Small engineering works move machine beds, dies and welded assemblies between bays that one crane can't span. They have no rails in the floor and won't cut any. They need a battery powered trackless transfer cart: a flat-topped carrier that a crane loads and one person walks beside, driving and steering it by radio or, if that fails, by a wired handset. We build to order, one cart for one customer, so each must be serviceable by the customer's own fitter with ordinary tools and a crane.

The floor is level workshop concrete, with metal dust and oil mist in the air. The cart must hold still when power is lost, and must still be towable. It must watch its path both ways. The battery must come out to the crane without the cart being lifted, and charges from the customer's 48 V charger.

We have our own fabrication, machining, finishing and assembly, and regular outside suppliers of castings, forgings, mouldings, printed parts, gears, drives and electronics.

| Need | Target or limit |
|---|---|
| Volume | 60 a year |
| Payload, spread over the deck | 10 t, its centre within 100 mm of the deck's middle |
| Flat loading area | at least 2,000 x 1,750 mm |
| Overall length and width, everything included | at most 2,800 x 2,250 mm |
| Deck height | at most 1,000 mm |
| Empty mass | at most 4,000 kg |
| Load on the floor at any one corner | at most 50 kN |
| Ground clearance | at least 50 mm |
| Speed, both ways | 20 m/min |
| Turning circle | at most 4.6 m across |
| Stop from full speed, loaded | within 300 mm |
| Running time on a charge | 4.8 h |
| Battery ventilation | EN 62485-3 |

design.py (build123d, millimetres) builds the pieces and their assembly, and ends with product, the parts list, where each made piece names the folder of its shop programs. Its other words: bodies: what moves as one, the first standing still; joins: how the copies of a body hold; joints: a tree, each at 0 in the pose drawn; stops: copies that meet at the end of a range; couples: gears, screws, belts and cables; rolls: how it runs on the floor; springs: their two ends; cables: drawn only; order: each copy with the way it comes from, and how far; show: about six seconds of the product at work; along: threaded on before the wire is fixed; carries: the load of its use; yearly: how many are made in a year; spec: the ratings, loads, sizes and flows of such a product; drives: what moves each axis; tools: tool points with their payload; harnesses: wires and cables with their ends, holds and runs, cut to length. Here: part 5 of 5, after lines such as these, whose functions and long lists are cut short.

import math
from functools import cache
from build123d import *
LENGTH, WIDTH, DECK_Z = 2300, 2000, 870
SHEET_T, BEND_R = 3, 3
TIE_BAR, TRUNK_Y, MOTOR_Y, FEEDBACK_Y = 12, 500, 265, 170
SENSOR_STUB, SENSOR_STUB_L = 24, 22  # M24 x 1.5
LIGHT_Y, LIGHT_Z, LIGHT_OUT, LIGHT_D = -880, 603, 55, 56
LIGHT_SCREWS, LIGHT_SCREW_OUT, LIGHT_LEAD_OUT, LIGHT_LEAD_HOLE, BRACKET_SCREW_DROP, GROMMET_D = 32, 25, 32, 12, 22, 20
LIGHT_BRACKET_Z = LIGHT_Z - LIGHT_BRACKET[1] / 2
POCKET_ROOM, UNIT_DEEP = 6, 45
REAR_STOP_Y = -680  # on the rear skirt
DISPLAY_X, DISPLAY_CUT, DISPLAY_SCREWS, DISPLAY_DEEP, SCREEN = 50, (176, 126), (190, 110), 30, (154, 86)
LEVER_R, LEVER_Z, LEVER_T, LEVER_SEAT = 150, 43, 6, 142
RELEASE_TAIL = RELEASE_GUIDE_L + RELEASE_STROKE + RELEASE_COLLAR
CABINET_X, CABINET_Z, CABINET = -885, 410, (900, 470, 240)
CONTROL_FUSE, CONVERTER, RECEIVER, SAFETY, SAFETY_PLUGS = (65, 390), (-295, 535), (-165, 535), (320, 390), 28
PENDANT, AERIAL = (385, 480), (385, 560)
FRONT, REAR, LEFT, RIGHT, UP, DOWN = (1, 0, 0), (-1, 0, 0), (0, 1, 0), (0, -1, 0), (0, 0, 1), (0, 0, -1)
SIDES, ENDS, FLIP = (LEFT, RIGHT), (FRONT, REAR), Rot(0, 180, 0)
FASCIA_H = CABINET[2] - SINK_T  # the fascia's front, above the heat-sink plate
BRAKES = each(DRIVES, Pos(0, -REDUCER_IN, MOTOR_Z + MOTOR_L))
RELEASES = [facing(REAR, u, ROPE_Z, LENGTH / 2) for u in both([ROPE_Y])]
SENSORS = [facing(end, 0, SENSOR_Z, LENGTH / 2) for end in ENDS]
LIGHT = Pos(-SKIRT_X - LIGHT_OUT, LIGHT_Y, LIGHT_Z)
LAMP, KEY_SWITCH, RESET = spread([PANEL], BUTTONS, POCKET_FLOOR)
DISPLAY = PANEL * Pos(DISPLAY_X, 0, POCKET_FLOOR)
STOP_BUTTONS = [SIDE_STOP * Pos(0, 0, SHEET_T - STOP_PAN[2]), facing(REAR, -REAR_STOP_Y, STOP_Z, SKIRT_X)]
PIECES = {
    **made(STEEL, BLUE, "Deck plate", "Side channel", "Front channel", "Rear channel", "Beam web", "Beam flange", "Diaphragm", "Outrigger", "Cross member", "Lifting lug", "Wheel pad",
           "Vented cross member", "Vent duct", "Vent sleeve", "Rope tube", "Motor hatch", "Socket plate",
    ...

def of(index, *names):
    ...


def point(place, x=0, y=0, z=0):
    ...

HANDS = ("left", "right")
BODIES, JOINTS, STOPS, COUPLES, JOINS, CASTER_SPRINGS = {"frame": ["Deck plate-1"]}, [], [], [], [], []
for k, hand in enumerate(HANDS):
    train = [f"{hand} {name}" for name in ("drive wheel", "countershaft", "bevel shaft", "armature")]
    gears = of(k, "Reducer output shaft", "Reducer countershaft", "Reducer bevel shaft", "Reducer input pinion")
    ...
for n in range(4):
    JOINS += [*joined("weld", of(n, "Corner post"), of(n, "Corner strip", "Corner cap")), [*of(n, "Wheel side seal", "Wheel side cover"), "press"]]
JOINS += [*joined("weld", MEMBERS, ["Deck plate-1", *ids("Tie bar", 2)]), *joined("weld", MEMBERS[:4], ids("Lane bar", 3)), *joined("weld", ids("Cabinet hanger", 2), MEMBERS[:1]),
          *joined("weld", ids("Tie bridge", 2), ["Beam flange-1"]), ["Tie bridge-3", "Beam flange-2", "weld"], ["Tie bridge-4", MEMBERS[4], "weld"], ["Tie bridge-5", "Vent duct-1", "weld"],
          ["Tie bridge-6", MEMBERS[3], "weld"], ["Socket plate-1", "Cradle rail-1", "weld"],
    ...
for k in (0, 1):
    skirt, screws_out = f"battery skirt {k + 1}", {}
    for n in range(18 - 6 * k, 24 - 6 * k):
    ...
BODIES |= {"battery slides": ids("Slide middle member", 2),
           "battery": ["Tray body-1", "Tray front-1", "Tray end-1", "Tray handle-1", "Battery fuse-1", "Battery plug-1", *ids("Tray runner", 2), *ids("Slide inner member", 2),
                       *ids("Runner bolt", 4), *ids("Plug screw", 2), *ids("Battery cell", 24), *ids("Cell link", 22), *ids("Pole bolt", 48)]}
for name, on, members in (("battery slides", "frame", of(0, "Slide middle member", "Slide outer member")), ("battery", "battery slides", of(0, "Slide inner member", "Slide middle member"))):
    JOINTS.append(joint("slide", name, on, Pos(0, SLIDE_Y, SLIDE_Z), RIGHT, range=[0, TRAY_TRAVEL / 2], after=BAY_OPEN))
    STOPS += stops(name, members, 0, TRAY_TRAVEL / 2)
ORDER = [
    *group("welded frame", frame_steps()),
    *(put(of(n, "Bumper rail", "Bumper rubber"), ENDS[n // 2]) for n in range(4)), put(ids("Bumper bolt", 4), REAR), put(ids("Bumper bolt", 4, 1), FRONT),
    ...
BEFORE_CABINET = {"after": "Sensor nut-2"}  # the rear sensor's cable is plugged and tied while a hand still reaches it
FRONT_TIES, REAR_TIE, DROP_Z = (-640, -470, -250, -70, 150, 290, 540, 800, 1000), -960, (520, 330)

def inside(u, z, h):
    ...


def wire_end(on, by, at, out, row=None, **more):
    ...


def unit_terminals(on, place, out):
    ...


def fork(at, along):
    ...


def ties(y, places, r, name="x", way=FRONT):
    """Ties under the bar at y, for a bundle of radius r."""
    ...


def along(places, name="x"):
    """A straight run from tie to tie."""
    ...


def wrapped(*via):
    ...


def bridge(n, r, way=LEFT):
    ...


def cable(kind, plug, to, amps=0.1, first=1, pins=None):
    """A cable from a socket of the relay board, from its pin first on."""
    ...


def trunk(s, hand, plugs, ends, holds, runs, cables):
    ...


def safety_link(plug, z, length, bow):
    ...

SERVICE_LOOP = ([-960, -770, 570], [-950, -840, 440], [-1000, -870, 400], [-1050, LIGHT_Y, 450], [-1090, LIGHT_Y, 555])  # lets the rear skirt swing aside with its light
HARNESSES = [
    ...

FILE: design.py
    safety_link("safety inputs", SAFETY_PLUGS, 265, (255, 485, 105)), safety_link("safety fields", 0, 350, (270, 510, 135)), safety_link("safety outputs", -SAFETY_PLUGS, 395, (225, 470, 130)),
    {"name": "Aerial lead", "after": "@fascia",
     "ends": {"aerial": wire_end("Aerial-1", "lead", inside(*AERIAL, FASCIA_H - UNIT_DEEP), FRONT), "radio": wire_end("Radio receiver-1", "SMA", inside(RECEIVER[0] + 20, RECEIVER[1], 40), REAR)},
     "holds": {f"u{u}": {"by": "tape", "on": "Cabinet body-1", "at": inside(u, CABINET_Z + CABINET[1] / 2 - SHEET_T - 2, 120), "along": RIGHT} for u in (190, 70, -50)},
     "runs": [["aerial", 255, *along((190, 70, -50), "u"), 185, "radio"]], "cables": [{"kind": "coax RG174", "d": 2.8, "from": "aerial", "to": "radio"}]},
    trunk(1, "left", {"front left bumper": 125, "panel": 130, "display": 135, "side stop": 145, "rear left bumper": 150},
          {"stop": unit_terminals("Emergency stop button-1", STOP_BUTTONS[0], RIGHT), "lamp": unit_terminals("Power lamp-1", LAMP, RIGHT), "key": unit_terminals("Key switch-1", KEY_SWITCH, RIGHT),
           "reset": unit_terminals("Reset button-1", RESET, RIGHT), "screen": wire_end("Display-1", "pluggable 3.81 4", point(DISPLAY, z=-DISPLAY_DEEP), RIGHT, FRONT)},
          {"fan": fork(inside(-135, 600, 50), LEFT), "stop bridge": bridge(0, 3), "panel bridge": bridge(1, 7.5), "panel fork": fork([40, 770, 560], LEFT),
           **ties(TRUNK_Y, FRONT_TIES[:4], 8), **ties(TRUNK_Y, (REAR_TIE, *FRONT_TIES[4:]), 3)},
          [wrapped("fan", 350, inside(-340, 590, 70), "gland"), ["x800", 300, "stop bridge", 275, "stop"], wrapped("x-70", 210, "panel bridge", 160, "panel fork"),
           ["panel fork", 205, "screen"], ["panel fork", 175, "lamp"], ["panel fork", 190, "key"], ["panel fork", 215, "reset"]],
          [cable("2x1.0 cable", "panel", "key", 5.2), cable("2x0.5 cable", "panel", "reset", first=3), cable("2x0.5 cable", "panel", "lamp", first=5),
           cable("4x0.34 screened cable", "display", "screen", 0.25), cable("4x0.5 cable", "side stop", "stop")]),
    trunk(-1, "right", {"front right bumper": 120, "front sensor": 115, "rear sensor": 115, "light": 175, "rear stop": 120, "rear right bumper": 125},
          {**{f"{name} laser": wire_end(f"Obstacle sensor-{k + 1}", "M12 5", point(SENSORS[k], z=-SENSOR_STUB_L), ENDS[1 - k], UP, **when)
              for k, (name, when) in enumerate((("front", {}), ("rear", BEFORE_CABINET)))},
           "stop": unit_terminals("Emergency stop button-2", STOP_BUTTONS[1], FRONT),
           "stack": wire_end("Stack light base-1", "screw", point(LIGHT, LIGHT_OUT - LIGHT_LEAD_OUT), DOWN, LEFT, pitch=2)},
          {"fan": fork(inside(335, 575, 60), RIGHT), "light bridge": bridge(2, 5), **ties(-TRUNK_Y, FRONT_TIES[:-1], 5.5), **ties(-TRUNK_Y, FRONT_TIES[-1:], 3),
           "sensor bridge": bridge(3, 3), **ties(-TRUNK_Y, [REAR_TIE], 6.5), "rear bridge": bridge(4, 3) | BEFORE_CABINET},
          [wrapped("fan", 125, "gland"), ["x800", 300, "sensor bridge", 385, [1010, -70, 680], "front laser"],
           ["x-960", 340, [-1015, -440, 682], [-992, -335, 750], "rear bridge", 295, "rear laser"],
           ["x-960", 210, "light bridge", 690, *SERVICE_LOOP, [-LENGTH / 2, LIGHT_Y, LIGHT_BRACKET_Z], "stack"],
           ["light bridge", 500, [-985, -730, 570], [-1000, -720, 440], [-1045, REAR_STOP_Y, 540], "stop"]],
          [*(cable("5x0.25 cable", f"{name} sensor", f"{name} laser", 0.17, pins=(1, 3, 4, 2, 5)) for name in ("front", "rear")),
           cable("4x0.5 cable", "light", "stack", 0.2), cable("4x0.5 cable", "rear stop", "stop")]),
]

product = {
    "name": "Battery powered trackless transfer cart, 10 t",
    "yearly": 60,
    "pieces": PIECES,
    "bodies": BODIES,
    "joins": JOINS,
    "joints": JOINTS,
    "stops": STOPS,
    "couples": COUPLES,
    "springs": CASTER_SPRINGS,
    "cables": [{"d": 3, "finish": "steel", "through": [[f"{hand} brake release", point(RELEASES[k], z=-RELEASE_TAIL), FRONT], [f"{hand} brake lever", point(BRAKES[k], 0, LEVER_R, LEVER_Z), FRONT]]}
               for k, hand in enumerate(HANDS)],
    "drives": [{"joint": f"{hand} drive wheel", "by": of(k, "Motor stator", "Motor armature"), "rated": 1000, "peak": 2000, "speed": 110, "brake": True} for k, hand in enumerate(HANDS)],
    "tools": [{"on": "Deck plate-1", "at": [0, 0, DECK_Z], "payload_kg": 10000}],
    # The load is spread over the deck, and borne by the cross members and box beams under the plate.
    "carries": [{"on": ["Deck plate-1"], "newtons": 98100}],
    "rolls": {"along": FRONT, "wheels": [["left drive wheel", "Tyre-1"], ["right drive wheel", "Tyre-2"], *([f"caster wheel {n}", f"Caster tyre-{n}"] for n in range(1, 5))]},
    "harnesses": HARNESSES,
    "order": ORDER,
    "show": [{"light": True, "seconds": 0.5}, {"move": {"roll": 700}, "seconds": 2.5},
             {"move": {"left caster swivel": 180, "right caster swivel": -180}, "seconds": 1}, {"move": {"roll": 0}, "seconds": 2.5}],
    "spec": {"grams": 3200000, "size": [None, WIDTH, DECK_Z], "volts": 48, "run_hours": 4.8},
}
